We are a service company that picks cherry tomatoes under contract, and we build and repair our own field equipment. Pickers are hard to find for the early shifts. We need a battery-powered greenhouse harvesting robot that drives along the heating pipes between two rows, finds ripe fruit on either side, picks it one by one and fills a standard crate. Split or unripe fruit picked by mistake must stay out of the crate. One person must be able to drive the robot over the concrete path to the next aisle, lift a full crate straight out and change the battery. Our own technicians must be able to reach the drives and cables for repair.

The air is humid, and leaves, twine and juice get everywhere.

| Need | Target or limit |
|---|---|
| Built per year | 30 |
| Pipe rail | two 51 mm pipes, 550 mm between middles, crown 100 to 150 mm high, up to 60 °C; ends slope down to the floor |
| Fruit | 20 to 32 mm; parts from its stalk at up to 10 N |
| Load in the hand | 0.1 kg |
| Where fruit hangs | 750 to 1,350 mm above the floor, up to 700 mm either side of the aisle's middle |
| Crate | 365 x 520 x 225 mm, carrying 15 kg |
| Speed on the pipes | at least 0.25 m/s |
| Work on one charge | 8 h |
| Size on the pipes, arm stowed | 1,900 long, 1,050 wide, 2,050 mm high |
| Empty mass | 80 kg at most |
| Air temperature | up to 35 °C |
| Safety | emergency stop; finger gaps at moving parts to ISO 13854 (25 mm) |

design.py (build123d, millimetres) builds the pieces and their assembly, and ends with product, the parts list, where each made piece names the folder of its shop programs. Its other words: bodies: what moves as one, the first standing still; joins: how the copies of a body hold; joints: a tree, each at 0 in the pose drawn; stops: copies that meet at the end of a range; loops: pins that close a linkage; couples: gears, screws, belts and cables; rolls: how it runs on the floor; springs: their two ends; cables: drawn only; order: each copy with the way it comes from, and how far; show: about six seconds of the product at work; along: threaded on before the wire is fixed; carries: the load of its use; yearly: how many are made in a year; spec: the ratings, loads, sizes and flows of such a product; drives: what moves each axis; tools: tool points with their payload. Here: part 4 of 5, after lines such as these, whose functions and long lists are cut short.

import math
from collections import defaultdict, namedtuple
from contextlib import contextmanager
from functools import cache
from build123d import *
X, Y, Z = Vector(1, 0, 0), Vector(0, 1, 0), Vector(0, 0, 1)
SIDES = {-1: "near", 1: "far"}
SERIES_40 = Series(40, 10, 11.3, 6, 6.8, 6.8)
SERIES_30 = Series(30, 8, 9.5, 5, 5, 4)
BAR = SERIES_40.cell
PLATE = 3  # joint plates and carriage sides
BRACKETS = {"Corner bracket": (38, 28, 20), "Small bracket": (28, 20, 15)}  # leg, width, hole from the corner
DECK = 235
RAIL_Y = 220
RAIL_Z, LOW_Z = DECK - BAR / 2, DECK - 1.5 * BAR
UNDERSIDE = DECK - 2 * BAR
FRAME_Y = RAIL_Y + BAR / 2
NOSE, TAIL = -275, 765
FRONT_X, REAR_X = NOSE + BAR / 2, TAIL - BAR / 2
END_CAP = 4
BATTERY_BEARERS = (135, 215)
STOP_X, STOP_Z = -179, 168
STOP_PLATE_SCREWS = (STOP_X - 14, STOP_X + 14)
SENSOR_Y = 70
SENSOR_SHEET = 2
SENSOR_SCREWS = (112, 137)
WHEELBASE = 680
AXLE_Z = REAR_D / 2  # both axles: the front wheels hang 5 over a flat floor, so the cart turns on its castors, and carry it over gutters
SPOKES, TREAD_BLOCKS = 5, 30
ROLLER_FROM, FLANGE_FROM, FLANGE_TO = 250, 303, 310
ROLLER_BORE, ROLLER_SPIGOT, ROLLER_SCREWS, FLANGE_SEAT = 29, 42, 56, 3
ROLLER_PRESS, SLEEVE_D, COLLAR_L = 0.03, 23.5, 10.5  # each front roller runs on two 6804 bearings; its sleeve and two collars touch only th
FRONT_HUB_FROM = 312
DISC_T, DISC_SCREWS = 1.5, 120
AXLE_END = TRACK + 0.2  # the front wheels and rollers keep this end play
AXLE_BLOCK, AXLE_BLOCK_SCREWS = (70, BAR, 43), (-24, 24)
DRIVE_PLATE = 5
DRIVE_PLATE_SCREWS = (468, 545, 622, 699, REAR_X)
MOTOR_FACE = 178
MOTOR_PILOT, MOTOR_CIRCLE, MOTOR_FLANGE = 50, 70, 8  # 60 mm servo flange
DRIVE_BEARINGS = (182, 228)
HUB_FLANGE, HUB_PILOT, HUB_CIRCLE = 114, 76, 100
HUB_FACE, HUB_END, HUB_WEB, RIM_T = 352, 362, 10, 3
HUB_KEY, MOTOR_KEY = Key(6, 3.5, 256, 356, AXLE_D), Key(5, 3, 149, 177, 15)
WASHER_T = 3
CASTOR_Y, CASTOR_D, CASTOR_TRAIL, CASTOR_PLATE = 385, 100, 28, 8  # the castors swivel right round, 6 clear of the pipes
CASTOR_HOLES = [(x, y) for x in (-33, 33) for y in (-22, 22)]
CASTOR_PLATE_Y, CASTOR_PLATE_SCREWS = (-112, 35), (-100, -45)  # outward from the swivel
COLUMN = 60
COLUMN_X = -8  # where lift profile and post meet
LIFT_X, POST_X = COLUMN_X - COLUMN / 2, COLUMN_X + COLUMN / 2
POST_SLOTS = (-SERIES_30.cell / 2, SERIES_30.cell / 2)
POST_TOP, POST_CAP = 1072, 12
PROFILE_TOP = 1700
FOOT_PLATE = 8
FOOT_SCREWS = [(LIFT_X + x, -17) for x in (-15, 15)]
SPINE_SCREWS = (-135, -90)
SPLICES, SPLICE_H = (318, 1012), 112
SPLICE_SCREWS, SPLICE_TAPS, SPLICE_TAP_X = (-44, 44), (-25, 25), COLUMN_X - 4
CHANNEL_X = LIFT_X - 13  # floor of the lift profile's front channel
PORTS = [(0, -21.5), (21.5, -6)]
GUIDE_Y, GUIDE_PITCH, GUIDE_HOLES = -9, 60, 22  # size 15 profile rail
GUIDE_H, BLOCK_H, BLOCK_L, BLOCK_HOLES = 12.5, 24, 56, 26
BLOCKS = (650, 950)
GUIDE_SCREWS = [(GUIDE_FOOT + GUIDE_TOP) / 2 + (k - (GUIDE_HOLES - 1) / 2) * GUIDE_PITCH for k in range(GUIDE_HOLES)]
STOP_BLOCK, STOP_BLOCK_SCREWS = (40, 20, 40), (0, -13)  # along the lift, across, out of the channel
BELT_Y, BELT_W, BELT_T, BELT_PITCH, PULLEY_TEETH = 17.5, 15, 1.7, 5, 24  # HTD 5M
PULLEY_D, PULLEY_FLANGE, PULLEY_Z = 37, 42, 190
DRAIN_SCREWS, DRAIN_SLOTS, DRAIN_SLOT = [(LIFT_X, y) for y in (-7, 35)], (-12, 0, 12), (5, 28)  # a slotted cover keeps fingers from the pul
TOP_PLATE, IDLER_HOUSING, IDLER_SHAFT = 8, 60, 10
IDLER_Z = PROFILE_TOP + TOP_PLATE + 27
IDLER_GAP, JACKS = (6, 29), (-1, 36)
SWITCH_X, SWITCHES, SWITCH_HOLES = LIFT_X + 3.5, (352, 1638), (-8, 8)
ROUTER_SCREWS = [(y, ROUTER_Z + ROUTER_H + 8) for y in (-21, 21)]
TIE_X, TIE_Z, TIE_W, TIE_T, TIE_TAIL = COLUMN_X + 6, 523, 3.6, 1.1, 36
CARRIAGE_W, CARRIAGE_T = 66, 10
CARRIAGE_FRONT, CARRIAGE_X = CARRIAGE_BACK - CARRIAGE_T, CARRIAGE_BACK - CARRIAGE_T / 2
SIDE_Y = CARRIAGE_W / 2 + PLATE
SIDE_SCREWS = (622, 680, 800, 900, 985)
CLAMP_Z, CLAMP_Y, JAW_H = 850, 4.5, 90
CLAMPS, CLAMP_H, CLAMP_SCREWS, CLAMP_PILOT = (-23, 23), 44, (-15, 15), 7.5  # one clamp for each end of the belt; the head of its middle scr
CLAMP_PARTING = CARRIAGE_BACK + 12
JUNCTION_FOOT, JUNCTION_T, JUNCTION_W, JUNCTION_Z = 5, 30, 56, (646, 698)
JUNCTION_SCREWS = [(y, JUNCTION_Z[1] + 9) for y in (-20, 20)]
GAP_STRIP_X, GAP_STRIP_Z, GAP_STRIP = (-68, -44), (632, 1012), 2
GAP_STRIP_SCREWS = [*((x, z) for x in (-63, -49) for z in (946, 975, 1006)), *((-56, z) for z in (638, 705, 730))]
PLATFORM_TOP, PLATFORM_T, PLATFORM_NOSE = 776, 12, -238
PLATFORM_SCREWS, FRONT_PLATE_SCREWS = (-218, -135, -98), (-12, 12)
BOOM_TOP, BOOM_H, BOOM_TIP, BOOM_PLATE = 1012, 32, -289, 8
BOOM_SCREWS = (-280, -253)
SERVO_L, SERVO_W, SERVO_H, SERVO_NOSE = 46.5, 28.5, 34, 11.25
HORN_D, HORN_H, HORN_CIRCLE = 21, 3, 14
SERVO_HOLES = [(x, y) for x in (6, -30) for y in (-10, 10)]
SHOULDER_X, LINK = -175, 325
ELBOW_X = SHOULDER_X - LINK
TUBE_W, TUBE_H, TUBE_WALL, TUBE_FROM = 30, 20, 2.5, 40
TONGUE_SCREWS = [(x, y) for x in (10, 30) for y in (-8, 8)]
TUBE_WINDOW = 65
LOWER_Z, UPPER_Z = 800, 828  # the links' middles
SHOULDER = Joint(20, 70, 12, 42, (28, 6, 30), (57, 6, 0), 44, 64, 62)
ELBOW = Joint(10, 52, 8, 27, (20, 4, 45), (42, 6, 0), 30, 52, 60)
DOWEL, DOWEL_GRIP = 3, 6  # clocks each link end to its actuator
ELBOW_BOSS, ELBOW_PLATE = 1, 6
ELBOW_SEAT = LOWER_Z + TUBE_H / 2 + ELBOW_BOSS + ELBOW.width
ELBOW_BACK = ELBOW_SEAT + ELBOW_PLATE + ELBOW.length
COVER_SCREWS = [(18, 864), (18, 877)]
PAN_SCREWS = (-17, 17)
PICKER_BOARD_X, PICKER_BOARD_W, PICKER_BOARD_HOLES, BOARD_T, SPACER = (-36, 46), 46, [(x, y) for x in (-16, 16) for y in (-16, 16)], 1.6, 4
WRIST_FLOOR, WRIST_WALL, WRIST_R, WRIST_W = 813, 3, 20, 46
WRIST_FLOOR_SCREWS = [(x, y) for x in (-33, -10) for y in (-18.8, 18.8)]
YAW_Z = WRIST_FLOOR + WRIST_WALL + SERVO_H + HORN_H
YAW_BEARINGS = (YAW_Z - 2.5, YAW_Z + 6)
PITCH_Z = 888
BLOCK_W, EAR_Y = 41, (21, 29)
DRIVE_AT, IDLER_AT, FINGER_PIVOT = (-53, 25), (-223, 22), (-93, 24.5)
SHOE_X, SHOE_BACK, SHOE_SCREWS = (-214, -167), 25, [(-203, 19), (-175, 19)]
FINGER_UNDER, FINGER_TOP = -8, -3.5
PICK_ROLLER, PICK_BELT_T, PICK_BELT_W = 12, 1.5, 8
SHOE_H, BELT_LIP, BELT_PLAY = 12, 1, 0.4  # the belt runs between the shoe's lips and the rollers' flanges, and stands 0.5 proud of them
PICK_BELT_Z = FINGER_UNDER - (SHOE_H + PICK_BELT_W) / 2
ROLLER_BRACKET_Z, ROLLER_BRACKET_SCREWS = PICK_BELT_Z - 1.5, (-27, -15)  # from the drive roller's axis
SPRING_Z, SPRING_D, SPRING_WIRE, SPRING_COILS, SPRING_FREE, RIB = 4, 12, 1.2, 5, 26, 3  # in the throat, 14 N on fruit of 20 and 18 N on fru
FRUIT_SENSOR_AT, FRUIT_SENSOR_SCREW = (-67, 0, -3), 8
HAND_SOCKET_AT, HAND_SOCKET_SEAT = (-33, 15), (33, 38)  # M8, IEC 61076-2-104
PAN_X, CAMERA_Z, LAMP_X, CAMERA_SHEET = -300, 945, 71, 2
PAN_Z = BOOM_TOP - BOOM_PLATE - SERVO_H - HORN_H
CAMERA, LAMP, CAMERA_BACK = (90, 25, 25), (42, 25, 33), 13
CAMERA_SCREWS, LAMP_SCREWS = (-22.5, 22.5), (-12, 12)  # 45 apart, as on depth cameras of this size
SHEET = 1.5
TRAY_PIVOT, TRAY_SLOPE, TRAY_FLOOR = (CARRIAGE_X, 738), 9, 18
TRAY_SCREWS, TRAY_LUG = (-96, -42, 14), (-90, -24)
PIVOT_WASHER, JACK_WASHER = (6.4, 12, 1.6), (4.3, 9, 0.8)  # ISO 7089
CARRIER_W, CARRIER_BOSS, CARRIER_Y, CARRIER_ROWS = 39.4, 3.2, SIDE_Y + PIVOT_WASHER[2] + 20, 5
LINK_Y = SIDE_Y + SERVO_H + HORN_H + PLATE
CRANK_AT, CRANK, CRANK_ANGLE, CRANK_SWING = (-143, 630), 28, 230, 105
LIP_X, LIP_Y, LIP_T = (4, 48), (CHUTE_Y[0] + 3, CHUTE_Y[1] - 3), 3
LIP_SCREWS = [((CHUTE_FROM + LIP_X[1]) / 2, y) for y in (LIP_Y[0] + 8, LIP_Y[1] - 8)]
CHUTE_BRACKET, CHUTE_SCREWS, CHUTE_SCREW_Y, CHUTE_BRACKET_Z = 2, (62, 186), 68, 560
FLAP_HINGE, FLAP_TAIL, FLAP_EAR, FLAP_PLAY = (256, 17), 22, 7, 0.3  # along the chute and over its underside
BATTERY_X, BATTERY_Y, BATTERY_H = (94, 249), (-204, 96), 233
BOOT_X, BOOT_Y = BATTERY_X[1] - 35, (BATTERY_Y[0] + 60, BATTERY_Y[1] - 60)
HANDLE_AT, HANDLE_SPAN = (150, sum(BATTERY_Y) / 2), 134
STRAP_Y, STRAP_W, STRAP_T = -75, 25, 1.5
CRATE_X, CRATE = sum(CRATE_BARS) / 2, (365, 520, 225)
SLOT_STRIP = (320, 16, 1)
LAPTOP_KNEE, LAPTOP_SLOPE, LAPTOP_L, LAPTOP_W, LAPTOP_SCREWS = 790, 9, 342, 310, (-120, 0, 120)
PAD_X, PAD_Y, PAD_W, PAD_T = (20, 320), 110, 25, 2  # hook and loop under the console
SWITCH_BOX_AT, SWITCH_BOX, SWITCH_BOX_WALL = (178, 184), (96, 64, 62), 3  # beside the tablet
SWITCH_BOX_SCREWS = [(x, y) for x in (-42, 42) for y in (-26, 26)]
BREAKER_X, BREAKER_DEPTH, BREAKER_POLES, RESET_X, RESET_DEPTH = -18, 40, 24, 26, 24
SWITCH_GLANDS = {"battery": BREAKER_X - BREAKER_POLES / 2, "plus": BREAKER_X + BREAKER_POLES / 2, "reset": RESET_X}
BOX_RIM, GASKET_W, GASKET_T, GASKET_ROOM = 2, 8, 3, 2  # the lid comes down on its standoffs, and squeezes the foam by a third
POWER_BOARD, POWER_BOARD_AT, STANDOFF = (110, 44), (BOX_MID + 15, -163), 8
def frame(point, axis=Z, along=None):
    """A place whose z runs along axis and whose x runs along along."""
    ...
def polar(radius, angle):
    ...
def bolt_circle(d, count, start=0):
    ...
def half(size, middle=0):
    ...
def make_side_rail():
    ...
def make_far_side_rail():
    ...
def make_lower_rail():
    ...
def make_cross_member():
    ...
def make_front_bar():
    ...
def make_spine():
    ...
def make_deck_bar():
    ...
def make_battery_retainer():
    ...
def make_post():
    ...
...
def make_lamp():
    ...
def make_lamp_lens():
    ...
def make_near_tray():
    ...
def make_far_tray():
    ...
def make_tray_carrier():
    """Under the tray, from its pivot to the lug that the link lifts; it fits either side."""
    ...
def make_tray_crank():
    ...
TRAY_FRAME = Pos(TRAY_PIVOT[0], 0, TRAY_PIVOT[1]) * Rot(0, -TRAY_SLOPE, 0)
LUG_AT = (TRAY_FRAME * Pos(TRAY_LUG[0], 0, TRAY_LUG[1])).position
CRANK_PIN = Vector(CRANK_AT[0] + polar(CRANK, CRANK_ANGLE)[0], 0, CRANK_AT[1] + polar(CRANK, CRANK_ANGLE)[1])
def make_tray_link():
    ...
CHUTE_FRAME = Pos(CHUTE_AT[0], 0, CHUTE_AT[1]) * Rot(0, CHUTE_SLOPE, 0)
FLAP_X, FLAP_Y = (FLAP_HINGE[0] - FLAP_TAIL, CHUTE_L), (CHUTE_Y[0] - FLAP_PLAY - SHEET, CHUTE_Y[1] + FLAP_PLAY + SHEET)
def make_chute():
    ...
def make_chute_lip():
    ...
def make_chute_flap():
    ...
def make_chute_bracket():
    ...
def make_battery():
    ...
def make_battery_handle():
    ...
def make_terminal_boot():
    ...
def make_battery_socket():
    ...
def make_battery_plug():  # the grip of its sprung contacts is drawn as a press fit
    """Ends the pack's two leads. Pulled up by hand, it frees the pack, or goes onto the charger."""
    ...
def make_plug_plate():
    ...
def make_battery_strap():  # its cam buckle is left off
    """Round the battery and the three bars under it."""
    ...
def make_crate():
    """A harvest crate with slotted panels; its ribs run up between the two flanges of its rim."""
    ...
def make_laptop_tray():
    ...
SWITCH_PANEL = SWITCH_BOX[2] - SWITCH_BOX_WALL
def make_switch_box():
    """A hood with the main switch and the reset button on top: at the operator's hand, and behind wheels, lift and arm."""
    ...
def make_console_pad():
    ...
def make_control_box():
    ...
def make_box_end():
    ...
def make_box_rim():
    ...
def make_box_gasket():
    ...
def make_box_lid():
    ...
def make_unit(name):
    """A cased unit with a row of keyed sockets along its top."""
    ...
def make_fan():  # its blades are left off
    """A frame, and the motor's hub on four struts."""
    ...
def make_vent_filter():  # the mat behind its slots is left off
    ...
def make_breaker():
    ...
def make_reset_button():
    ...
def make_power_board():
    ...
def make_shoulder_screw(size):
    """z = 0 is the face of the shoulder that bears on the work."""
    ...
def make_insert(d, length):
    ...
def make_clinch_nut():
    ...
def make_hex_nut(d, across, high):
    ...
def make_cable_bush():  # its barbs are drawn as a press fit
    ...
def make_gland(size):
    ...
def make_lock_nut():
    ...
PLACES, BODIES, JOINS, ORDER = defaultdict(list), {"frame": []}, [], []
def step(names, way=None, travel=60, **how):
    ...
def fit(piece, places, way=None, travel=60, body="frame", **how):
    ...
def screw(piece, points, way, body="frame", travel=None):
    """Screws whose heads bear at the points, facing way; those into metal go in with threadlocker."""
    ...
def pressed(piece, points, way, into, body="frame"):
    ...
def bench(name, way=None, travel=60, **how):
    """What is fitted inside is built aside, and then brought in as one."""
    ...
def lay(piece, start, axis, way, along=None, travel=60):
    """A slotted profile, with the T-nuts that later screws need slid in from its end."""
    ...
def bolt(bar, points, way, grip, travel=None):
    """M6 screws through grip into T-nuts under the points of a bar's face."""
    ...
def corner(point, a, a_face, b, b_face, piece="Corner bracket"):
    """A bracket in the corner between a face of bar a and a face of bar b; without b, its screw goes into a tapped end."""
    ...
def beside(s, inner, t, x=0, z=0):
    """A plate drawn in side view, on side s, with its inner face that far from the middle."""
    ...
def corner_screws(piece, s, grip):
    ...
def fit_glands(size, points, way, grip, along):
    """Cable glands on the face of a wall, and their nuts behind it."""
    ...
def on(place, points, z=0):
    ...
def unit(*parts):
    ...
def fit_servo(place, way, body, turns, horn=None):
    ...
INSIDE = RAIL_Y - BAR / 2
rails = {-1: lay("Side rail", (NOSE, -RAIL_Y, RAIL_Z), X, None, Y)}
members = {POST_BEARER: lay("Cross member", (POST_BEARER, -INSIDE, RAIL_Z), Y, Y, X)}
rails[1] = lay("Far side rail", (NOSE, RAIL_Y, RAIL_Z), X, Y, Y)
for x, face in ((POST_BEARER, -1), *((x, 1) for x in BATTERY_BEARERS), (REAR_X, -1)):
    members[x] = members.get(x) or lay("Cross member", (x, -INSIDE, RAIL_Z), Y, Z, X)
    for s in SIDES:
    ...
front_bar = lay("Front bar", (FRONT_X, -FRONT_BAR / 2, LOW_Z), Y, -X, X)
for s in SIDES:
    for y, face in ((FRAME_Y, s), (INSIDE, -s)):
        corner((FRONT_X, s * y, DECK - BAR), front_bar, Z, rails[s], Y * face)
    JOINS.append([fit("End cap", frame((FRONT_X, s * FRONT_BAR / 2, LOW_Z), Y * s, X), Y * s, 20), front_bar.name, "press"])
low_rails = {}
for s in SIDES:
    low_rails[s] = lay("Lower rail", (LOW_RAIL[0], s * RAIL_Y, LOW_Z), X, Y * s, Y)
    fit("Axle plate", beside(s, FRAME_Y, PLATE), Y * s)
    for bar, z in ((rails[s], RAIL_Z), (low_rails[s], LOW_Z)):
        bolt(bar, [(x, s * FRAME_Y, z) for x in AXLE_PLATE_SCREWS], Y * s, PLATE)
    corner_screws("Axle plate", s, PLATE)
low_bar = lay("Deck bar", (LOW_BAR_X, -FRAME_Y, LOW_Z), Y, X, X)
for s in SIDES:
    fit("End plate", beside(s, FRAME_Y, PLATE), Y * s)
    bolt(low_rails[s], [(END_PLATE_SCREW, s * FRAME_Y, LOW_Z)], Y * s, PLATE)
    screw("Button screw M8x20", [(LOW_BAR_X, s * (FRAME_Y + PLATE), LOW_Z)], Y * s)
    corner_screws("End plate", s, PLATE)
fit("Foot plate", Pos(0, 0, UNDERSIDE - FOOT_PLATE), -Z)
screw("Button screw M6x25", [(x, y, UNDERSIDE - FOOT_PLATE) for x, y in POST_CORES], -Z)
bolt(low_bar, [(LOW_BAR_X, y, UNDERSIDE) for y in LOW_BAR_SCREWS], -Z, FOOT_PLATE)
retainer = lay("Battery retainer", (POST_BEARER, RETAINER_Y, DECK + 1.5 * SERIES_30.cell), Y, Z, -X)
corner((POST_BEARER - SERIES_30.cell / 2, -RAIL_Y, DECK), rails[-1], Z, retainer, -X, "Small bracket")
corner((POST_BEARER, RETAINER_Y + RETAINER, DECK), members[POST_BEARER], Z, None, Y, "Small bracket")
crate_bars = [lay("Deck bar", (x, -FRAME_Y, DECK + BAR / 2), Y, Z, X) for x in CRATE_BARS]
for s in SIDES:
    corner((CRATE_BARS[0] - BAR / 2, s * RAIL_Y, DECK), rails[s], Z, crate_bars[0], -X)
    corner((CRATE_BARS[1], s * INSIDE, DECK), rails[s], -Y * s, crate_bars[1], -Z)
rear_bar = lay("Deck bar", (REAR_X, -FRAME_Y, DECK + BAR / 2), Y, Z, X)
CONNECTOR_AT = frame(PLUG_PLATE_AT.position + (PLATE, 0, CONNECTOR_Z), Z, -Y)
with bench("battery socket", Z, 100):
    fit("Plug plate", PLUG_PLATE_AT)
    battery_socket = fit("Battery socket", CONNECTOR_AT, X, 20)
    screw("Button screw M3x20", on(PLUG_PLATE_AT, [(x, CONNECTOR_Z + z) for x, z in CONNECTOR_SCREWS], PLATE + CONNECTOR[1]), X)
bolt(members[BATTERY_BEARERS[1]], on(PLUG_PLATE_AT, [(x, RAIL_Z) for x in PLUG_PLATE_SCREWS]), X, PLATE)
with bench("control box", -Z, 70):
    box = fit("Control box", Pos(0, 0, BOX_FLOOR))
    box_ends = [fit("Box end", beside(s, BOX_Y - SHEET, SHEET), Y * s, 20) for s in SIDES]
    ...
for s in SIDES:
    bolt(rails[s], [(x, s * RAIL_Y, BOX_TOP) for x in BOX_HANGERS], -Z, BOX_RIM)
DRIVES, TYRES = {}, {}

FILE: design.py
with bench("front axle", -Z, 40):
    fit("Front axle", frame((0, 0, AXLE_Z), Y, Z))
    for s in SIDES:
        fit("Axle block", frame((0, s * FRAME_Y, AXLE_Z), Y * s, -X * s), Y * s, AXLE_END - INSIDE + 10)
        screw("Set screw M6x8", [(0, s * RAIL_Y, UNDERSIDE - AXLE_BLOCK[2])], -Z)
for s in SIDES:
    bolt(low_rails[s], [(x, s * RAIL_Y, UNDERSIDE) for x in AXLE_BLOCK_SCREWS], -Z, AXLE_BLOCK[2])
for s, side in SIDES.items():
    out, wheel = Y * s, f"{side} rear wheel"
    axle = frame((WHEELBASE, 0, AXLE_Z), out, X)
    with bench(f"{side} drive", out, 240):
        fit("Bearing housing", axle)
        with bench(f"{side} axle", -out, 200):
            spindle = fit("Drive axle", axle, body=wheel)
            for z, way, travel in zip(DRIVE_BEARINGS, (-out, out), (60, 140)):
                rings = unit(("Drive bearing inner ring", axle * Pos(0, 0, z), wheel), ("Drive bearing outer ring", axle * Pos(0, 0, z), "frame"))
                step(rings, way, travel)
                JOINS.append([rings[0], spindle, "press"])  # the outer rings slide in, and lie between the shoulder and the motor's pilot
                if way == -out:
                    fit("Bearing spacer", axle, out, 180)
            fit("Motor key", axle, X, 15, wheel)
        DRIVES[wheel] = unit(("Wheel motor", axle * Pos(0, 0, MOTOR_FACE), "frame"), ("Wheel motor output", axle, wheel))
        step(DRIVES[wheel], -out)
        screw("Cap screw M5x16", on(axle, MOTOR_HOLES, MOTOR_FACE - MOTOR_FLANGE), -out)
        fit("Drive plate", beside(s, FRAME_Y, DRIVE_PLATE), out, 140)
        screw("Button screw M5x16", on(axle, MOTOR_HOLES, FRAME_Y + DRIVE_PLATE), out)
    bolt(rails[s], [(x, s * FRAME_Y, RAIL_Z) for x in DRIVE_PLATE_SCREWS], out, DRIVE_PLATE)
    corner_screws("Drive plate", s, DRIVE_PLATE)
    screw("Button screw M8x20", [(REAR_X, s * (FRAME_Y + DRIVE_PLATE), DECK + BAR / 2)], out)
    fit("Hub key", axle, X, 15, wheel)
    fit("Drive roller", axle, out, 130, wheel)
    fit("Roller flange", axle, out, 70, wheel)
    screw("Cap screw M4x16", on(axle, FLANGE_SCREWS, FLANGE_FROM + FLANGE_SEAT), out, wheel)
    fit("Wheel hub", axle, out, 70, wheel)
    fit("End washer", axle * Pos(0, 0, HUB_END), out, 20, wheel)
    screw("Button screw M8x16", on(axle, [(0, 0)], HUB_END + WASHER_T), out, wheel)
    parts = unit(("Rear rim", axle, wheel), ("Rear tyre", axle, wheel))
    step(parts, out, 90)
    TYRES[wheel] = parts[1]
    screw("Cap screw M6x12", on(axle, bolt_circle(HUB_CIRCLE, 6), HUB_FACE + RIM_T), out, wheel)

    wheel, roller = f"{side} front wheel", f"{side} front roller"
    axle = frame((0, 0, AXLE_Z), out, -Z)
    fit("Roller collar", axle * Pos(0, 0, FRAME_Y), out, 150)
    with bench(roller, out, 140):
        seat = fit("Front roller", axle, body=roller)
        for z, way in zip(RAIL_BEARINGS, (-out, out)):
            rings = unit(("Rail bearing inner ring", axle * Pos(0, 0, z), "frame"), ("Rail bearing outer ring", axle * Pos(0, 0, z), roller))
            step(rings, way, 30)
            JOINS.append([rings[1], seat, "press"])
            if way == -out:
                fit("Roller sleeve", axle, out)
        fit("Roller flange", axle, out, 20, roller)
        screw("Cap screw M4x16", on(axle, FLANGE_SCREWS, FLANGE_FROM + FLANGE_SEAT), out, roller)
    fit("Roller collar", axle * Pos(0, 0, FRONT_HUB_FROM - COLLAR_L), out, 80)
    with bench(wheel, out, 80):
        parts = unit(("Front wheel", axle, wheel), ("Front tyre", axle, wheel))
        step(parts)
        for z, way in zip(FRONT_BEARINGS, (-out, out)):
            rings = unit(("Wheel bearing inner ring", axle * Pos(0, 0, z), "frame"), ("Wheel bearing outer ring", axle * Pos(0, 0, z), wheel))
            step(rings, way, 20)
            JOINS.append([rings[1], parts[0], "press"])
            if way == -out:
                fit("Wheel spacer", axle, out)
        fit("Wheel disc", axle * Pos(0, 0, WHEEL_BACK - DISC_T), -out, 40, wheel)
        screw("Button screw M4x10", on(axle, bolt_circle(DISC_SCREWS, SPOKES), WHEEL_BACK - DISC_T), -out, wheel)
    fit("End washer", axle * Pos(0, 0, AXLE_END), out, 20)
    screw("Button screw M8x16", on(axle, [(0, 0)], AXLE_END + WASHER_T), out)

    swivel = Pos(FRONT_X, s * CASTOR_Y, 0)
    with bench(f"{side} castor", -Z, 20):
        fit("Castor plate", swivel * frame((0, 0, CASTOR_TOP), Z, X * s))
        parts = unit(("Castor top", swivel, "frame"), ("Castor fork", swivel, f"{side} castor"), ("Castor wheel", swivel * frame((CASTOR_TRAIL, 0, CASTOR_D / 2), Y), f"{side} castor wheel"))
        step(parts, -Z, 20)
        TYRES[f"{side} castor wheel"] = parts[2]
        screw("Button screw M6x10", on(swivel, CASTOR_HOLES, CASTOR_TOP - 3), -Z, travel=30)
    bolt(front_bar, on(swivel, [(0, s * y) for y in CASTOR_PLATE_SCREWS], UNDERSIDE), -Z, CASTOR_PLATE)

    with bench(f"{side} rail sensor", -X):  # it looks down, and finds the row's end by the bend that joins the two pipes
        fit("Sensor bracket", frame((NOSE, s * SENSOR_Y, 0), -X, -Y))
        fit("Rail sensor", Pos(NOSE, s * SENSOR_Y, 0), X)
        screw("Button screw M3x8", [(NOSE - SENSOR_SHEET, s * SENSOR_Y, z) for z in SENSOR_SCREWS], -X)
    bolt(front_bar, [(NOSE, s * SENSOR_Y, LOW_Z)], -X, SENSOR_SHEET)

STOP_AT = frame((STOP_X, -FRAME_Y - PLATE, STOP_Z), -Y, X)
with bench("stop button", -Y):
    fit("Stop plate", beside(-1, FRAME_Y, PLATE))
    step(unit(("Stop switch", STOP_AT, "frame"), ("Stop knob", STOP_AT, "frame")), -Y)
    fit("Stop nut", STOP_AT * Pos(0, 0, -PLATE - 5), Y)
bolt(rails[-1], [(x, -FRAME_Y, RAIL_Z) for x in STOP_PLATE_SCREWS], -Y, PLATE)
corner_screws("Stop plate", -1, PLATE)

# The lift. For service its drive comes out whole: with the belt unclamped and the spine off, it slides forward from under the profile
with bench("lift drive", Z, 120):
    fit("Foot block", frame((LIFT_X, COLUMN / 2, PULLEY_Z), Y, X))
    motor_at, pulley_at = frame((LIFT_X, COLUMN / 2, PULLEY_Z), -Y, X), frame((LIFT_X, BELT_Y, PULLEY_Z), -Y, X)
    with bench("lift motor", Y):
        DRIVES["lift"] = unit(("Lift motor", motor_at, "frame"), ("Lift motor shaft", motor_at, "pulley"))
        step(DRIVES["lift"])
        fit("Pulley", pulley_at, -Y, 40, "pulley")
        screw("Set screw M4x6", [(pulley_at * Pos(PULLEY_TAP[0].at)).position], X, "pulley")
    screw("Cap screw M5x16", on(motor_at, MOTOR_HOLES, -MOTOR_FLANGE), Y, travel=18)
screw("Button screw M6x20", [(x, y, UNDERSIDE - FOOT_PLATE) for x, y in FOOT_SCREWS], -Z)
spine = lay("Spine", (NOSE + BAR, 0, LOW_Z), X, Z, Y)
for s in SIDES:
    corner((NOSE + BAR, s * BAR / 2, LOW_Z), front_bar, X, spine, Y * s)
bolt(spine, [(x, 0, UNDERSIDE) for x in SPINE_SCREWS], -Z, FOOT_PLATE)
GUIDE_AT = frame((CHANNEL_X, GUIDE_Y, 0), -X, Z)
CLAMP_AT = frame((CLAMP_PARTING, CLAMP_Y, CLAMP_Z), -X, Z)
with bench("lift profile", -X):
    fit("Lift profile", Pos(LIFT_X, 0, 0))
    fit("Guide rail", GUIDE_AT, -X)
    screw("Cap screw M4x16", on(GUIDE_AT, [(z, 0) for z in GUIDE_SCREWS], GUIDE_H - 5.5), -X)
    fit("Guide block", [GUIDE_AT * Pos(z, 0, 0) for z in BLOCKS], Z, PROFILE_TOP - BLOCKS[0] + BLOCK_L, "carriage")
    for stop in STOP_BLOCKS:
        fit("Stop block", stop, -X)
        screw("Cap screw M5x50", on(stop, [(x, 0) for x in STOP_BLOCK_SCREWS], STOP_BLOCK[2]), -X)
        fit("Buffer", stop * frame(BUFFER_AT, X), Plane(stop).x_dir, 20)
    fit("Limit switch", [frame((SWITCH_X, COLUMN / 2, z), Y, X) for z in SWITCHES], Y)
    screw("Button screw M3x10", [(SWITCH_X, COLUMN / 2 + 7, z + dz) for z in SWITCHES for dz in SWITCH_HOLES], Y)
for s in SIDES:
    for z in SPLICES:
        fit("Splice plate", beside(s, COLUMN / 2, PLATE, z=z), Y * s, 20)
        bolt(post, [(x, s * COLUMN / 2, z + dz) for x, dz in SPLICE_HOLES], Y * s, PLATE)
        screw("Button screw M4x12", [(SPLICE_TAP_X, s * (COLUMN / 2 + PLATE), z + dz) for dz in SPLICE_TAPS], Y * s)
JOINS.append([fit("Post cap", Pos(POST_X, 0, POST_TOP), Z, 20), post.name, "press"])
fit("Router", Pos(COLUMN_X, 0, 0), X)
screw("Button screw M4x10", [(COLUMN_X + 3, y, z) for y, z in ROUTER_SCREWS], X)
fit("Column box", Pos(0, 0, 0), Y)
bolt(post, [(x, COLUMN / 2, z) for x, z in COLUMN_BOX_SCREWS], Y, PLATE)
JOINS.append([fit("Cable tie", Pos(0, 0, TIE_Z), in_place="tied"), post.name, "tie"])
fit("Top plate", Pos(LIFT_X, 0, PROFILE_TOP), Z)
HEAD_AT, IDLER_AXIS = Pos(LIFT_X, 0, PROFILE_TOP + TOP_PLATE), frame((LIFT_X, BELT_Y, IDLER_Z), Y, Z)
with bench("lift head", Z):
    fit("Idler housing", HEAD_AT)
    step(unit(("Idler", IDLER_AXIS, "idler"), ("Idler sleeve", IDLER_AXIS, "frame")), -Z)
    fit("Idler shaft", IDLER_AXIS * Pos(0, 0, -BELT_Y), Y)
    fit("Jack washer", [HEAD_AT * Pos(0, y, IDLER_HOUSING) for y in JACKS], Z, 10)
    screw("Cap screw M4x40", on(HEAD_AT, [(0, y) for y in JACKS], IDLER_HOUSING + JACK_WASHER[2]), Z)
screw("Cap screw M5x30", on(HEAD_AT, PORTS, HEAD_FOOT), Z, travel=70)
# With the idler let down, the belt's ends reach out of the channel. Each is laid in the jaw in plain view, and its own clamp is screwed shut on it.
# The belt then holds jaw and clamps as one, with the carriage plate on or off.
fit("Belt jaw", CLAMP_AT, -X, body="carriage")
fit("Lift belt", Pos(LIFT_X, BELT_Y, PULLEY_Z), in_place="threaded")  # an open length whose ends meet in the jaw, eight teeth each; drawn closed
for middle in CLAMPS:
    fit("Belt clamp", CLAMP_AT * Pos(middle, 0, 0), -X, body="carriage")
    screw("Cap screw M4x20", on(CLAMP_AT, [(middle, 0)], CLAMP_TOP), -X, "carriage")
DRAIN_COVER_AT = Pos(0, 0, UNDERSIDE - FOOT_PLATE - SHEET)
fit("Drain cover", DRAIN_COVER_AT, -Z, 30)
screw("Button screw M3x8", on(DRAIN_COVER_AT, DRAIN_SCREWS), -Z)

# The carriage
fit("Carriage plate", Pos(CARRIAGE_X, 0, 0), -X, body="carriage")
screw("Cap screw M4x16", [(CARRIAGE_FRONT, y, z) for y, z in BLOCK_SCREWS], -X, "carriage")
screw("Cap screw M4x30", [(CARRIAGE_FRONT, CLAMP_Y, CLAMP_Z + z) for z in JAW_SCREWS], -X, "carriage")
fit("Junction box", Pos(0, 0, 0), -X, body="carriage")
screw("Button screw M4x12", [(CARRIAGE_FRONT - JUNCTION_FOOT, y, z) for y, z in JUNCTION_SCREWS], -X, "carriage")
SHOULDER_AT, ELBOW_AT = Pos(SHOULDER_X, 0, PLATFORM_TOP), frame((ELBOW_X, 0, ELBOW_SEAT), -Z, X)


def fit_side(s):
    side, out, crank_way = SIDES[s], Y * s, Vector(polar(1, CRANK_ANGLE)[0], 0, polar(1, CRANK_ANGLE)[1])
    servo_face = Vector(CRANK_AT[0], s * (SIDE_Y + SERVO_H), CRANK_AT[1])
    crank_at = frame(servo_face + out * HORN_H, out, crank_way)
    with bench(f"{side} side", out):
        fit("Side plate", beside(s, CARRIAGE_W / 2, PLATE), body="carriage")
        fit("Gap strip", beside(s, CARRIAGE_W / 2 - GAP_STRIP, GAP_STRIP), -out, 20, "carriage")
        screw("Button screw M3x5", [(x, s * SIDE_Y, z) for x, z in GAP_STRIP_SCREWS], out, "carriage")
        DRIVES[f"{side} crank"] = fit_servo(frame(servo_face, out, X), out, "carriage", f"{side} crank", frame(servo_face, out, crank_way))
        screw("Button screw M3x8", [(x, s * CARRIAGE_W / 2, z) for x, z in TRAY_SERVO_SCREWS], -out, "carriage")
        fit("Tray crank", crank_at, out, body=f"{side} crank")
        screw("Button screw M3x8", on(crank_at, HORN_HOLES, PLATE), out, f"{side} crank")
    screw("Button screw M4x10", [(CARRIAGE_X, s * SIDE_Y, z) for z in SIDE_SCREWS], out, "carriage")


def fit_dowel(joint, place, output):
    """Pressed through the bearing's inner ring into the actuator's output; the link end slides over it."""
    dowel = fit(f"Dowel {DOWEL}x{joint.width + 2 * DOWEL_GRIP}", place * Pos(dowel_at(joint) - Z * DOWEL_GRIP), Plane(place).z_dir, 30, "lower link")
    JOINS.append([dowel, output, "press"])


# Shoulder and camera unit are laid against the near side plate, and the far one closes over them
fit_side(-1)
with bench("shoulder", Y, 100):
    fit("Platform", SHOULDER_AT, body="carriage")
    DRIVES["shoulder"] = unit(("Shoulder actuator", SHOULDER_AT, "carriage"), ("Shoulder output", SHOULDER_AT, "lower link"))
    step(DRIVES["shoulder"], -Z)
    step(unit(("Shoulder bearing outer ring", SHOULDER_AT, "carriage"), ("Shoulder bearing inner ring", SHOULDER_AT, "lower link")), Z)
    fit_dowel(SHOULDER, SHOULDER_AT, DRIVES["shoulder"][1])
    screw("Cap screw M3x25", on(SHOULDER_AT, bolt_circle(*SHOULDER.outer), SHOULDER.width - RING_HEAD), Z, "carriage")
    fit("Front plate", frame((PLATFORM_NOSE, 0, 0), -X, -Y), -X, body="carriage")
    screw("Button screw M4x10", [(PLATFORM_NOSE - PLATE, y, PLATFORM_Z) for y in FRONT_PLATE_SCREWS], -X, "carriage")
screw("Button screw M4x10", [(x, -SIDE_Y, PLATFORM_Z) for x in PLATFORM_SCREWS], -Y, "carriage")
PAN_AT = frame((PAN_X, 0, PAN_Z + HORN_H), -Z, -X)
with bench("camera unit", Y, 100):
    fit("Boom plate", Pos(PAN_X, 0, BOOM_TOP - BOOM_PLATE), body="carriage")
    DRIVES["camera pan"] = fit_servo(PAN_AT, -Z, "carriage", "camera")
    screw("Button screw M3x12", on(PAN_AT, SERVO_HOLES, -SERVO_H - BOOM_PLATE), Z, "carriage")
    bracket = fit("Camera bracket", Pos(PAN_X, 0, PAN_Z - CAMERA_SHEET), -Z, body="camera")
    pressed("Cable bush", [(PAN_X + s * LAMP_X, CAMERA_BACK + CAMERA_SHEET, CAMERA_Z) for s in SIDES], Y, bracket, "camera")
    screw("Button screw M3x6", on(PAN_AT, HORN_HOLES, HORN_H + CAMERA_SHEET), -Z, "camera")
    fit("Camera", frame((PAN_X, CAMERA_BACK, CAMERA_Z), -Y, X), -Y, body="camera")
    for s in SIDES:
        lamp_at = frame((PAN_X + s * LAMP_X, CAMERA_BACK, CAMERA_Z), -Y, X)
        step(unit(("Lamp", lamp_at, "camera"), ("Lamp lens", lamp_at, "camera")), -Y)
        screw("Button screw M3x10", on(lamp_at, [(x, 0) for x in LAMP_SCREWS], -CAMERA_SHEET), Y, "camera")
    screw("Button screw M3x6", [(PAN_X + x, CAMERA_BACK + CAMERA_SHEET, CAMERA_Z) for x in CAMERA_SCREWS], Y, "camera")
screw("Button screw M4x10", [(x, -SIDE_Y, BOOM_Z) for x in BOOM_SCREWS], -Y, "carriage")
fit_side(1)
screw("Button screw M4x10", [(x, SIDE_Y, z) for x, z in SIDE_PLATE_SCREWS[len(SIDE_SCREWS):]], Y, "carriage")

# The arm
TUBE_SCREWS = [(x, y) for start, way in ((ELBOW_X + TUBE_FROM, 1), (SHOULDER_X - TUBE_FROM, -1)) for dx, y in TONGUE_SCREWS for x in [start + way * dx]]
SHOULDER_END_AT, ELBOW_END_AT = SHOULDER_AT * frame((0, 0, SHOULDER.width), Z, -X), ELBOW_AT * Pos(0, 0, ELBOW.width)
with bench("lower link", Z, 20):
    fit("Link tube", frame((SHOULDER_X - TUBE_FROM, 0, LOWER_Z), -X, Y), body="lower link")
    fit("Shoulder end", SHOULDER_END_AT, X, body="lower link")
    fit("Elbow end", ELBOW_END_AT, -X, body="lower link")
    screw("Button screw M4x10", [(x, y, LOWER_Z - TUBE_H / 2) for x, y in TUBE_SCREWS], -Z, "lower link")
screw("Cap screw M3x30", on(SHOULDER_END_AT, bolt_circle(*SHOULDER.inner), link_end_grip(SHOULDER)), Z, "lower link", 45)
WINDOW_X = SHOULDER_X - TUBE_FROM - TUBE_WINDOW
WRIST_AT, YAW_AT = Pos(SHOULDER_X, 0, PITCH_Z), Pos(SHOULDER_X, 0, YAW_Z - HORN_H)
PITCH_AT = WRIST_AT * frame((0, EAR_Y[0] - HORN_H, 0), Y, -X)
with bench("upper link", path=[[0, 0, 10], [0, -150, 0]]):
    fit("Elbow plate", Pos(ELBOW_X, 0, ELBOW_SEAT), body="upper link")
    DRIVES["elbow"] = unit(("Elbow actuator", ELBOW_AT, "upper link"), ("Elbow output", ELBOW_AT, "lower link"))
    step(DRIVES["elbow"], Z)
    step(unit(("Elbow bearing outer ring", ELBOW_AT, "upper link"), ("Elbow bearing inner ring", ELBOW_AT, "lower link")), -Z)
    fit_dowel(ELBOW, ELBOW_AT, DRIVES["elbow"][1])
    screw("Cap screw M3x16", on(ELBOW_AT, bolt_circle(*ELBOW.outer), ELBOW.width - RING_HEAD), -Z, "upper link")
    tube = fit("Link tube", frame((ELBOW_X + TUBE_FROM, 0, UPPER_Z), X, Y), X, body="upper link")
    pressed("Cable bush", [(WINDOW_X, 0, UPPER_Z + TUBE_H / 2)], Z, tube, "upper link")
    with bench("wrist housing", X):
        housing = fit("Wrist housing", Pos(SHOULDER_X, 0, 0), body="upper link")
        pressed("Insert M4", [(x, y, UPPER_TONGUE[1]) for x, y in TUBE_SCREWS[len(TONGUE_SCREWS):]], Z, housing, "upper link")
        floor_at = Pos(SHOULDER_X, 0, WRIST_FLOOR)
        pressed("Insert M3", on(floor_at, WRIST_FLOOR_SCREWS, WRIST_WALL), -Z, housing, "upper link")
        yaw_rings = [unit(("Yaw bearing inner ring", Pos(SHOULDER_X, 0, z), "wrist"), ("Yaw bearing outer ring", Pos(SHOULDER_X, 0, z), "upper link")) for z in YAW_BEARINGS]
        for rings, way in zip(yaw_rings, (-Z, Z)):
            step(rings, way, 50)
        wrist_block = fit("Wrist block", WRIST_AT, Z, body="wrist")
        JOINS.extend([ring, seat, "press"] for rings in yaw_rings for ring, seat in zip(rings, (wrist_block, housing)))
        with bench("yaw servo", -Z, 50):
            fit("Wrist floor", floor_at, body="upper link")
            DRIVES["wrist yaw"] = fit_servo(YAW_AT, Z, "upper link", "wrist")
            screw("Button screw M3x8", on(floor_at, SERVO_HOLES), -Z, "upper link")
        screw("Button screw M3x8", on(floor_at, WRIST_FLOOR_SCREWS), -Z, "upper link")
        screw("Button screw M3x8", on(WRIST_AT, HORN_HOLES, NECK_FOOT + NECK_FLOOR), Z, "wrist", 70)
    screw("Button screw M4x10", [(x, y, UPPER_Z + TUBE_H / 2) for x, y in TUBE_SCREWS], Z, "upper link")
    BOARD_AT = Pos(ELBOW_X, 0, ELBOW_BACK + SPACER)
    fit("Board spacer", [Pos(p) for p in on(BOARD_AT, PICKER_BOARD_HOLES, -SPACER)], Z, 20, "upper link")
    fit("Picker board", BOARD_AT, Z, body="upper link")
    screw("Button screw M3x10", on(BOARD_AT, PICKER_BOARD_HOLES, BOARD_T), Z, "upper link")
    pressed("Short insert M3", [(SHOULDER_X, -BLOCK_W / 2, PITCH_Z)], -Y, wrist_block, "wrist")
    DRIVES["wrist pitch"] = fit_servo(PITCH_AT, Y, "wrist", "hand")
    screw("Button screw M3x8", on(PITCH_AT, SERVO_HOLES, -SERVO_H - 2.5), -Y, "wrist")
    with bench("hand", Z, 60):
        shell = fit("Hand shell", WRIST_AT, body="hand")
        pressed("Insert M4", on(WRIST_AT, [(FINGER_PIVOT[0], s * FINGER_PIVOT[1]) for s in SIDES], FINGER_TOP + 0.2), -Z, shell, "hand")
        pressed("Insert M3", on(WRIST_AT, [(FRUIT_SENSOR_AT[0], FRUIT_SENSOR_SCREW)], FRUIT_SENSOR_AT[2]), -Z, shell, "hand")
        HAND_SOCKET = WRIST_AT * frame((HAND_SOCKET_AT[0], HAND_SOCKET_SEAT[1], HAND_SOCKET_AT[1]), Y, X)
        fit("Hand socket", HAND_SOCKET, Y, 20, "hand")
        fit("Socket nut", WRIST_AT * frame((HAND_SOCKET_AT[0], HAND_SOCKET_SEAT[0], HAND_SOCKET_AT[1]), -Y, X), body="hand", path=[[0, -24, 0], [0, 0, -50]])
        fit("Fruit sensor", WRIST_AT * Pos(FRUIT_SENSOR_AT), -Z, body="hand")
        screw("Button screw M3x6", on(WRIST_AT, [(FRUIT_SENSOR_AT[0], FRUIT_SENSOR_SCREW)], FRUIT_SENSOR_AT[2] - 2), -Z, "hand")
        for s, side in SIDES.items():
            finger, roller = f"{side} finger", f"{side} picker"
            drive_at, idler_at, pivot_at = (WRIST_AT * Pos(x, s * y, 0) for x, y in (DRIVE_AT, IDLER_AT, FINGER_PIVOT))
            belt_at, shoe_screws = WRIST_AT * frame((0, 0, PICK_BELT_Z + PICK_BELT_W / 2), Z * s, X), [(x, s * y) for x, y in SHOE_SCREWS]
            bracket_at, bracket_screws = drive_at * Pos(0, 0, ROLLER_BRACKET_Z - PLATE), [(x, 0) for x in ROLLER_BRACKET_SCREWS]
            with bench(finger, -Z, 50):
                holder = fit(finger.capitalize(), WRIST_AT, body=finger)
                pressed("Insert M3", on(idler_at, [(0, 0)], FINGER_UNDER) + on(bracket_at, bracket_screws, PLATE), -Z, holder, finger)
                pressed("Short insert M3", on(WRIST_AT, shoe_screws, FINGER_UNDER), -Z, holder, finger)
                DRIVES[roller] = unit(("Picker motor", drive_at * Pos(0, 0, FINGER_TOP), finger), ("Picker motor shaft", drive_at * Pos(0, 0, FINGER_TOP), roller))
                step(DRIVES[roller], Z, 40)
                screw("Cap screw M1.6x5", on(drive_at, [(x, 0) for x in half(9)], MOTOR_SCREW_SEAT), -Z, finger)
                with bench(f"{side} picker roller", -Z, 20):
                    seat = fit("Picker roller", drive_at * Pos(0, 0, PICK_BELT_Z), body=roller)
                    rings = unit(*((f"Roller bearing {ring} ring", drive_at * Pos(0, 0, PICK_BELT_Z - 1), body) for ring, body in (("inner", finger), ("outer", roller))))
                    step(rings, -Z, 10)
                screw("Set screw M3x4", on(drive_at, [(5, 0)], PICK_BELT_Z + PICK_SET_SCREW), X, roller)
                fit("Picker idler", idler_at * Pos(0, 0, PICK_BELT_Z), -Z, 20, f"{side} picker idler")
                screw("Shoulder screw 4x8", on(idler_at, [(0, 0)], FINGER_UNDER), -Z, finger)
                fit("Belt shoe", belt_at, -Z, 20, finger)
                screw("Button screw M3x16", on(WRIST_AT, shoe_screws, FINGER_UNDER - SHOE_H), -Z, finger)
                fit("Picker belt", belt_at, body=finger, in_place="threaded")  # stretched over the rollers' flanges and the shoe's lip
                with bench(f"{side} roller bracket", -Z, 20):
                    bracket = fit("Roller bracket", bracket_at, body=finger)
                    roller_pin = fit("Roller pin", bracket_at, -Z, 15, finger)
                JOINS.extend([[roller_pin, bracket, "press"], [rings[1], seat, "press"]])
                screw("Button screw M3x8", on(bracket_at, bracket_screws), -Z, finger)
            screw("Shoulder screw 5x14", on(pivot_at, [(0, 0)], FINGER_TOP + 0.2), -Z, "hand", 30)
            fit("Finger spring", WRIST_AT * frame((DRIVE_AT[0], s * RIB / 2, SPRING_Z), Y * s), -Z, 40, "hand")
    screw("Button screw M3x8", [(SHOULDER_X + x, EAR_SEAT, PITCH_Z + z) for x, z in HORN_HOLES], Y, "hand")
    screw("Shoulder screw 4x8", [(SHOULDER_X, -BLOCK_W / 2, PITCH_Z)], -Y, "wrist")
    fit("Elbow cover", Pos(ELBOW_X, 0, 0), Z, 110, "upper link")
    for s in SIDES:
        screw("Button screw M3x8", [(ELBOW_X + x, s * COVER_SEAT, z) for x, z in COVER_SCREWS], Y * s, "upper link")
screw("Cap screw M3x25", on(ELBOW_END_AT, bolt_circle(*ELBOW.inner), link_end_grip(ELBOW)), -Z, "lower link", 40)
fit("Elbow pan", Pos(ELBOW_X, 0, 0), -Z, body="lower link")
screw("Button screw M3x10", [(ELBOW_X, y, PAN_SEAT) for y in PAN_SCREWS], -Z, "lower link")

# Trays and chute: the arm drops ripe fruit from either row on the far tray, which tips into the chute.
# The near tray has no chute: it keeps split and unripe fruit, and never tips by itself. At the row's end the operator calls it up to chest height, and has it tip into a bucket held under its outlet
for s, side in SIDES.items():
    out, tray = Y * s, f"{side} tray"
    lug, pivot = LUG_AT + out * LINK_Y, frame((TRAY_PIVOT[0], s * SIDE_Y, TRAY_PIVOT[1]), out)
    fit("Pivot washer", pivot, out, 10, "carriage")
    with bench(tray, out, 150):
        carrier = fit("Tray carrier", TRAY_FRAME * Pos(0, s * CARRIER_Y, 0), body=tray)
        tops = [(x, s * (CARRIER_Y + CARRIER_ROWS)) for x in TRAY_SCREWS]
        pressed("Insert M3", on(TRAY_FRAME, tops, TRAY_FLOOR), Plane(TRAY_FRAME).z_dir, carrier, tray)
        pressed("Insert M3", [lug], out, carrier, tray)
        fit(tray.capitalize(), TRAY_FRAME * Pos(0, 0, TRAY_FLOOR), Z, body=tray)
        screw("Button screw M3x6", on(TRAY_FRAME, tops, TRAY_FLOOR + SHEET), Plane(TRAY_FRAME).z_dir, tray)
    screw("Shoulder screw 8x40", on(pivot, [(0, 0)], PIVOT_WASHER[2]), out, "carriage", 60)
    fit("Tray link", frame(CRANK_PIN + out * (LINK_Y + 0.3), out, LUG_AT - CRANK_PIN), out, 30, f"{side} link")
    screw("Shoulder screw 4x4", [CRANK_PIN + out * LINK_Y], out, f"{side} crank")
    screw("Shoulder screw 4x4", [lug], out, tray)
CHUTE_UP, CHUTE_HOLES = Plane(CHUTE_FRAME).z_dir, [(x, CHUTE_SCREW_Y) for x in CHUTE_SCREWS]
with bench("chute", Y):
    bracket = fit("Chute bracket", CHUTE_FRAME * Pos(0, 0, -CHUTE_BRACKET))
    pressed("Clinch nut", on(CHUTE_FRAME, CHUTE_HOLES, -CHUTE_BRACKET), -CHUTE_UP, bracket)
    with bench("chute with lip", Z):
        fit("Chute", CHUTE_FRAME)
        fit("Chute lip", CHUTE_FRAME * Pos(0, 0, SHEET), CHUTE_UP, 40)
        fit("Lip washer", [frame(p, CHUTE_UP) for p in on(CHUTE_FRAME, LIP_SCREWS, SHEET + LIP_T)], CHUTE_UP, 30)
        screw("Button screw M4x12", on(CHUTE_FRAME, LIP_SCREWS, SHEET + LIP_T + JACK_WASHER[2]), CHUTE_UP)
        fit("Lock nut", [frame(p, -CHUTE_UP, Y) for p in on(CHUTE_FRAME, LIP_SCREWS)], -CHUTE_UP, 12)
    screw("Button screw M4x8", on(CHUTE_FRAME, CHUTE_HOLES, SHEET), CHUTE_UP)
bolt(post, [(POST_X + x, COLUMN / 2, CHUTE_BRACKET_Z) for x in POST_SLOTS], Y, CHUTE_BRACKET)

# Battery, crate and console
BATTERY_TOP = DECK + BATTERY_H
battery = step(unit(("Battery", Pos(0, 0, DECK), "frame"), ("Battery handle", Pos(*HANDLE_AT, BATTERY_TOP), "frame"),
                    ("Plus terminal", Pos(BOOT_X, BOOT_Y[0], BATTERY_TOP), "frame"), ("Minus terminal", Pos(BOOT_X, BOOT_Y[1], BATTERY_TOP), "frame")), path=[[0, 0, 42], [0, -350, 0]])
strap = fit("Battery strap", Pos(0, STRAP_Y, 0), in_place="tied")
JOINS.extend([[strap, battery, "tie"], *([battery, members[x].name, "rests"] for x in BATTERY_BEARERS)])
JOINS.append([fit("Battery plug", CONNECTOR_AT, Z, 30), battery_socket, "press"])
strips = {s: fit("Slot strip", Pos(CRATE_X, s * RAIL_Y, DECK), Z, 10) for s in SIDES}
crate = fit("Crate", Pos(CRATE_X, 0, DECK + SLOT_STRIP[2]), Z, 260)  # the flap is folded back whenever the crate is changed
for s, strip in strips.items():
    JOINS.extend([[strip, rails[s].name, "snap"], [crate, strip, "rests"]])
FLAP_AT = CHUTE_FRAME * Pos(FLAP_HINGE[0], 0, FLAP_HINGE[1])
fit("Chute flap", CHUTE_FRAME * Pos(0, 0, -SHEET), body="flap", path=[list(Plane(CHUTE_FRAME).x_dir * 40), [0, 0, 100]])
for s, y in zip(SIDES, FLAP_Y):
    screw("Shoulder screw 6x2", on(FLAP_AT, [(0, y - s * SHEET)]), -Y * s, "flap", 20)
    fit("Lock nut", FLAP_AT * frame((0, y, 0), Y * s), Y * s, 12, "flap")
laptop_tray = fit("Laptop tray", Pos(0, 0, DECK + BAR), Z)
bolt(rear_bar, [(REAR_X, y, DECK + BAR) for y in LAPTOP_SCREWS], Z, PLATE)
SLOPE_AT = Pos(LAPTOP_KNEE, 0, DECK + BAR + PLATE) * Rot(0, -LAPTOP_SLOPE, 0)
SWITCH_AT, CONSOLE_AT, SLOPE_UP = SLOPE_AT * Pos(*SWITCH_BOX_AT, 0), SLOPE_AT * Pos(0, 0, PAD_T), Plane(SLOPE_AT).z_dir
fit_glands(12, on(SWITCH_AT, [(x, 0) for x in SWITCH_GLANDS.values()], -PLATE), -SLOPE_UP, PLATE, Y)
with bench("switch box", SLOPE_UP):
    hood = fit("Switch box", SWITCH_AT)
    pressed("Insert M3", on(SWITCH_AT, SWITCH_BOX_SCREWS), -SLOPE_UP, hood)
    for piece, x in (("Main breaker", BREAKER_X), ("Reset button", RESET_X)):
        fit(piece, SWITCH_AT * Pos(x, 0, SWITCH_PANEL), -SLOPE_UP, 90)
        fit("Gland nut M16", SWITCH_AT * Pos(x, 0, SWITCH_BOX[2]), SLOPE_UP, 30)
screw("Button screw M3x8", on(SWITCH_AT, SWITCH_BOX_SCREWS, -PLATE), -SLOPE_UP)
pads = [fit("Console pad", CONSOLE_AT * Pos(0, s * PAD_Y, 0), Z, 10) for s in SIDES]
keyboard = step(unit(*((piece, CONSOLE_AT, "frame") for piece in ("Keyboard", "Tablet", "Kickstand"))), Z)
JOINS.extend([pad, other, "glue"] for pad in pads for other in (laptop_tray, keyboard))
for entry in ORDER:
    if "steps" in entry:
        entry["steps"] = [s for s in entry["steps"] if s["put"]]


def copies(piece, shape):
    return [place * shape for place in PLACES[piece]]


if __name__ == "__main__":
    assembly = Compound(children=[
        *copies("Side rail", make_side_rail()),  # Side rail
        *copies("Far side rail", make_far_side_rail()),  # Far side rail
        *copies("Cross member", make_cross_member()),  # Cross member
        *copies("Corner bracket", make_bracket(*BRACKETS["Corner bracket"])),  # Corner bracket
        *copies("T-nut", make_t_nut()),  # T-nut
        *copies("Post", make_post()),  # Post
        *copies("Small bracket", make_bracket(*BRACKETS["Small bracket"])),  # Small bracket
        *copies("Front bar", make_front_bar()),  # Front bar
        *copies("End cap", make_end_cap(SERIES_40, 1, END_CAP)),  # End cap
        *copies("Spine", make_spine()),  # Spine
        *copies("Lower rail", make_lower_rail()),  # Lower rail
        *copies("Axle plate", make_axle_plate()),  # Axle plate
        *copies("Deck bar", make_deck_bar()),  # Deck bar
        *copies("End plate", make_end_plate()),  # End plate
        *copies("Foot plate", make_foot_plate()),  # Foot plate
        *copies("Battery retainer", make_battery_retainer()),  # Battery retainer
        *copies("Plug plate", make_plug_plate()),  # Plug plate
        *copies("Battery socket", make_battery_socket()),  # Battery socket
        *copies("Control box", make_control_box()),  # Control box
        *copies("Box end", make_box_end()),  # Box end
        *copies("Box rim", make_box_rim()),  # Box rim
        *copies("Clinch nut", make_clinch_nut()),  # Clinch nut
        *copies("Standoff", make_ring(3, 4.2, STANDOFF)),  # Standoff
        *copies("Lid standoff", make_ring(4, 7.1, BOX_RIM + GASKET_ROOM)),  # Lid standoff
        *copies("Cable gland M12", make_gland(12)),  # Cable gland M12
        *copies("Gland nut M12", make_hex_nut(12, 18, 6)),  # Gland nut M12
        *copies("Cable gland M16", make_gland(16)),  # Cable gland M16
        *copies("Gland nut M16", make_hex_nut(16, 24, 8)),  # Gland nut M16
        *copies("Vent filter", make_vent_filter()),  # Vent filter
        *copies("Fan", make_fan()),  # Fan
        *copies("Power board", make_power_board()),  # Power board
        *copies("Computer", make_unit("Computer")),  # Computer
        *copies("Motor driver", make_unit("Motor driver")),  # Motor driver
        *copies("Safety relay", make_unit("Safety relay")),  # Safety relay
        *copies("Contactor", make_unit("Contactor")),  # Contactor
        *copies("Fuse block", make_unit("Fuse block")),  # Fuse block
        *copies("Box gasket", make_box_gasket()),  # Box gasket
        *copies("Box lid", make_box_lid()),  # Box lid
        *copies("Front axle", make_front_axle()),  # Front axle
        *copies("Axle block", make_axle_block()),  # Axle block
        *copies("Bearing housing", make_bearing_housing()),  # Bearing housing
        *copies("Drive axle", make_drive_axle()),  # Drive axle
        *copies("Drive bearing inner ring", make_bearing_ring("6204", outer=False)),  # Drive bearing inner ring
        *copies("Drive bearing outer ring", make_bearing_ring("6204", outer=True)),  # Drive bearing outer ring
        *copies("Bearing spacer", make_bearing_spacer()),  # Bearing spacer
        *copies("Motor key", make_key(MOTOR_KEY)),  # Motor key
        *copies("Wheel motor", make_wheel_motor()),  # Wheel motor
        *copies("Wheel motor output", make_wheel_motor_output()),  # Wheel motor output
        *copies("Drive plate", make_drive_plate()),  # Drive plate
        *copies("Hub key", make_key(HUB_KEY)),  # Hub key
        *copies("Drive roller", make_drive_roller()),  # Drive roller
        *copies("Wheel hub", make_wheel_hub()),  # Wheel hub
        *copies("End washer", make_ring(8.4, 26, WASHER_T)),  # End washer
        *copies("Rear rim", make_rear_rim()),  # Rear rim
        *copies("Rear tyre", make_rear_tyre()),  # Rear tyre
        *copies("Roller sleeve", make_roller_sleeve()),  # Roller sleeve
        *copies("Roller collar", make_roller_collar()),  # Roller collar
        *copies("Front roller", make_front_roller()),  # Front roller
        *copies("Rail bearing inner ring", make_bearing_ring("6804", outer=False)),  # Rail bearing inner ring
        *copies("Rail bearing outer ring", make_bearing_ring("6804", outer=True)),  # Rail bearing outer ring
        *copies("Roller flange", make_roller_flange()),  # Roller flange
        *copies("Front wheel", make_front_wheel()),  # Front wheel
        *copies("Front tyre", make_front_tyre()),  # Front tyre
        *copies("Wheel bearing inner ring", make_bearing_ring("6004", outer=False)),  # Wheel bearing inner ring
        *copies("Wheel bearing outer ring", make_bearing_ring("6004", outer=True)),  # Wheel bearing outer ring
        *copies("Wheel spacer", make_wheel_spacer()),  # Wheel spacer
        *copies("Wheel disc", make_wheel_disc()),  # Wheel disc
        *copies("Castor plate", make_castor_plate()),  # Castor plate
        *copies("Castor top", make_castor_top()),  # Castor top
        *copies("Castor fork", make_castor_fork()),  # Castor fork
        *copies("Castor wheel", make_castor_wheel()),  # Castor wheel
        *copies("Sensor bracket", make_sensor_bracket()),  # Sensor bracket
        *copies("Rail sensor", make_rail_sensor()),  # Rail sensor
        *copies("Stop plate", make_stop_plate()),  # Stop plate
        *copies("Stop switch", make_stop_switch()),  # Stop switch
        *copies("Stop knob", make_stop_knob()),  # Stop knob
        *copies("Stop nut", make_ring(22, 29, 5)),  # Stop nut
        *copies("Foot block", make_foot_block()),  # Foot block
        *copies("Lift motor", make_lift_motor()),  # Lift motor
        *copies("Lift motor shaft", make_lift_motor_shaft()),  # Lift motor shaft
        *copies("Pulley", make_pulley()),  # Pulley
        *copies("Lift profile", make_lift_profile()),  # Lift profile
        *copies("Guide rail", make_guide_rail()),  # Guide rail
        *copies("Guide block", make_guide_block()),  # Guide block
        *copies("Stop block", make_stop_block()),  # Stop block
        *copies("Buffer", make_buffer()),  # Buffer
        *copies("Limit switch", make_limit_switch()),  # Limit switch
        *copies("Splice plate", make_splice_plate()),  # Splice plate
        *copies("Post cap", make_end_cap(SERIES_30, 2, POST_CAP)),  # Post cap
        *copies("Router", make_router()),  # Router
        *copies("Column box", make_column_box()),  # Column box
        *copies("Cable tie", make_cable_tie()),  # Cable tie
        *copies("Top plate", make_top_plate()),  # Top plate
        *copies("Idler housing", make_idler_housing()),  # Idler housing
        *copies("Idler", make_idler()),  # Idler
        *copies("Idler sleeve", make_idler_sleeve()),  # Idler sleeve
        *copies("Idler shaft", make_idler_shaft()),  # Idler shaft
        *copies("Jack washer", make_ring(*JACK_WASHER)),  # Jack washer
        *copies("Belt jaw", make_belt_jaw()),  # Belt jaw
        *copies("Lift belt", make_lift_belt()),  # Lift belt
        *copies("Drain cover", make_drain_cover()),  # Drain cover
        *copies("Belt clamp", make_belt_clamp()),  # Belt clamp
        *copies("Carriage plate", make_carriage_plate()),  # Carriage plate
        *copies("Junction box", make_junction_box()),  # Junction box
        *copies("Side plate", make_side_plate()),  # Side plate
        *copies("Gap strip", make_gap_strip()),  # Gap strip
        *copies("Servo", make_servo()),  # Servo
        *copies("Servo horn", make_servo_horn()),  # Servo horn
        *copies("Tray crank", make_tray_crank()),  # Tray crank
        *copies("Platform", make_platform()),  # Platform
        *copies("Shoulder actuator", make_shoulder_actuator()),  # Shoulder actuator
        *copies("Shoulder output", make_actuator_output(SHOULDER, PLATFORM_T)),  # Shoulder output
        *copies("Shoulder bearing outer ring", make_outer_race(SHOULDER)),  # Shoulder bearing outer ring
        *copies("Shoulder bearing inner ring", make_inner_race(SHOULDER)),  # Shoulder bearing inner ring
        *copies("Front plate", make_front_plate()),  # Front plate
        *copies("Link tube", make_link_tube()),  # Link tube
        *copies("Shoulder end", make_shoulder_end()),  # Shoulder end
        *copies("Elbow end", make_elbow_end()),  # Elbow end
        *copies("Elbow plate", make_elbow_plate()),  # Elbow plate
        *copies("Elbow actuator", make_elbow_actuator()),  # Elbow actuator
        *copies("Elbow output", make_actuator_output(ELBOW, ELBOW_PLATE)),  # Elbow output
        *copies("Elbow bearing outer ring", make_outer_race(ELBOW)),  # Elbow bearing outer ring
        *copies("Elbow bearing inner ring", make_inner_race(ELBOW)),  # Elbow bearing inner ring
        *copies("Cable bush", make_cable_bush()),  # Cable bush
        *copies("Wrist housing", make_wrist_housing()),  # Wrist housing
        *copies("Yaw bearing inner ring", make_bearing_ring("6705", outer=False)),  # Yaw bearing inner ring
        *copies("Yaw bearing outer ring", make_bearing_ring("6705", outer=True)),  # Yaw bearing outer ring
        *copies("Wrist floor", make_wrist_floor()),  # Wrist floor
        *copies("Insert M4", make_insert(4, 8)),  # Insert M4
        *copies("Board spacer", make_ring(3.2, 6, SPACER)),  # Board spacer
        *copies("Picker board", make_picker_board()),  # Picker board
        *copies("Wrist block", make_wrist_block()),  # Wrist block
        *copies("Short insert M3", make_insert(3, 4)),  # Short insert M3
        *copies("Hand shell", make_hand_shell()),  # Hand shell
        *copies("Hand socket", make_hand_socket()),  # Hand socket
        *copies("Socket nut", make_hex_nut(8, 13, 4)),  # Socket nut
        *copies("Insert M3", make_insert(3, 6)),  # Insert M3
        *copies("Fruit sensor", make_fruit_sensor()),  # Fruit sensor
        *copies("Near finger", make_near_finger()),  # Near finger
        *copies("Picker motor", make_picker_motor()),  # Picker motor
        *copies("Picker motor shaft", make_picker_motor_shaft()),  # Picker motor shaft
        *copies("Picker roller", make_picker_roller()),  # Picker roller
        *copies("Roller bearing inner ring", make_bearing_ring("683", outer=False)),  # Roller bearing inner ring
        *copies("Roller bearing outer ring", make_bearing_ring("683", outer=True)),  # Roller bearing outer ring
        *copies("Roller bracket", make_roller_bracket()),  # Roller bracket
        *copies("Roller pin", make_roller_pin()),  # Roller pin
        *copies("Belt shoe", make_belt_shoe()),  # Belt shoe
        *copies("Picker idler", make_picker_idler()),  # Picker idler
        *copies("Shoulder screw 4x8", make_shoulder_screw("4x8")),  # Shoulder screw 4x8
        *copies("Picker belt", make_picker_belt()),  # Picker belt
        *copies("Shoulder screw 5x14", make_shoulder_screw("5x14")),  # Shoulder screw 5x14
        *copies("Finger spring", make_finger_spring()),  # Finger spring
        *copies("Far finger", make_far_finger()),  # Far finger
        *copies("Elbow cover", make_elbow_cover()),  # Elbow cover
        *copies("Elbow pan", make_elbow_pan()),  # Elbow pan
        *copies("Boom plate", make_boom_plate()),  # Boom plate
        *copies("Camera bracket", make_camera_bracket()),  # Camera bracket
        *copies("Camera", make_camera()),  # Camera
        *copies("Lamp", make_lamp()),  # Lamp
        *copies("Lamp lens", make_lamp_lens()),  # Lamp lens
        *copies("Pivot washer", make_ring(*PIVOT_WASHER)),  # Pivot washer
        *copies("Tray carrier", make_tray_carrier()),  # Tray carrier
        *copies("Near tray", make_near_tray()),  # Near tray
        *copies("Shoulder screw 8x40", make_shoulder_screw("8x40")),  # Shoulder screw 8x40
        *copies("Tray link", make_tray_link()),  # Tray link
        *copies("Shoulder screw 4x4", make_shoulder_screw("4x4")),  # Shoulder screw 4x4
        *copies("Far tray", make_far_tray()),  # Far tray
        *copies("Chute bracket", make_chute_bracket()),  # Chute bracket
        *copies("Chute", make_chute()),  # Chute
        *copies("Chute lip", make_chute_lip()),  # Chute lip
        *copies("Lip washer", make_ring(*JACK_WASHER)),  # Lip washer
        *copies("Chute flap", make_chute_flap()),  # Chute flap
        *copies("Shoulder screw 6x2", make_shoulder_screw("6x2")),  # Shoulder screw 6x2
        *copies("Lock nut", make_lock_nut()),  # Lock nut
        *copies("Battery", make_battery()),  # Battery
        *copies("Battery handle", make_battery_handle()),  # Battery handle
        *copies("Plus terminal", make_terminal_boot()),  # Plus terminal
        *copies("Minus terminal", make_terminal_boot()),  # Minus terminal
        *copies("Battery strap", make_battery_strap()),  # Battery strap
        *copies("Battery plug", make_battery_plug()),  # Battery plug
        *copies("Slot strip", make_slot_strip()),  # Slot strip
        *copies("Crate", make_crate()),  # Crate
        *copies("Laptop tray", make_laptop_tray()),  # Laptop tray
        *copies("Switch box", make_switch_box()),  # Switch box
        *copies("Main breaker", make_breaker()),  # Main breaker
        *copies("Reset button", make_reset_button()),  # Reset button
        *copies("Console pad", make_console_pad()),  # Console pad
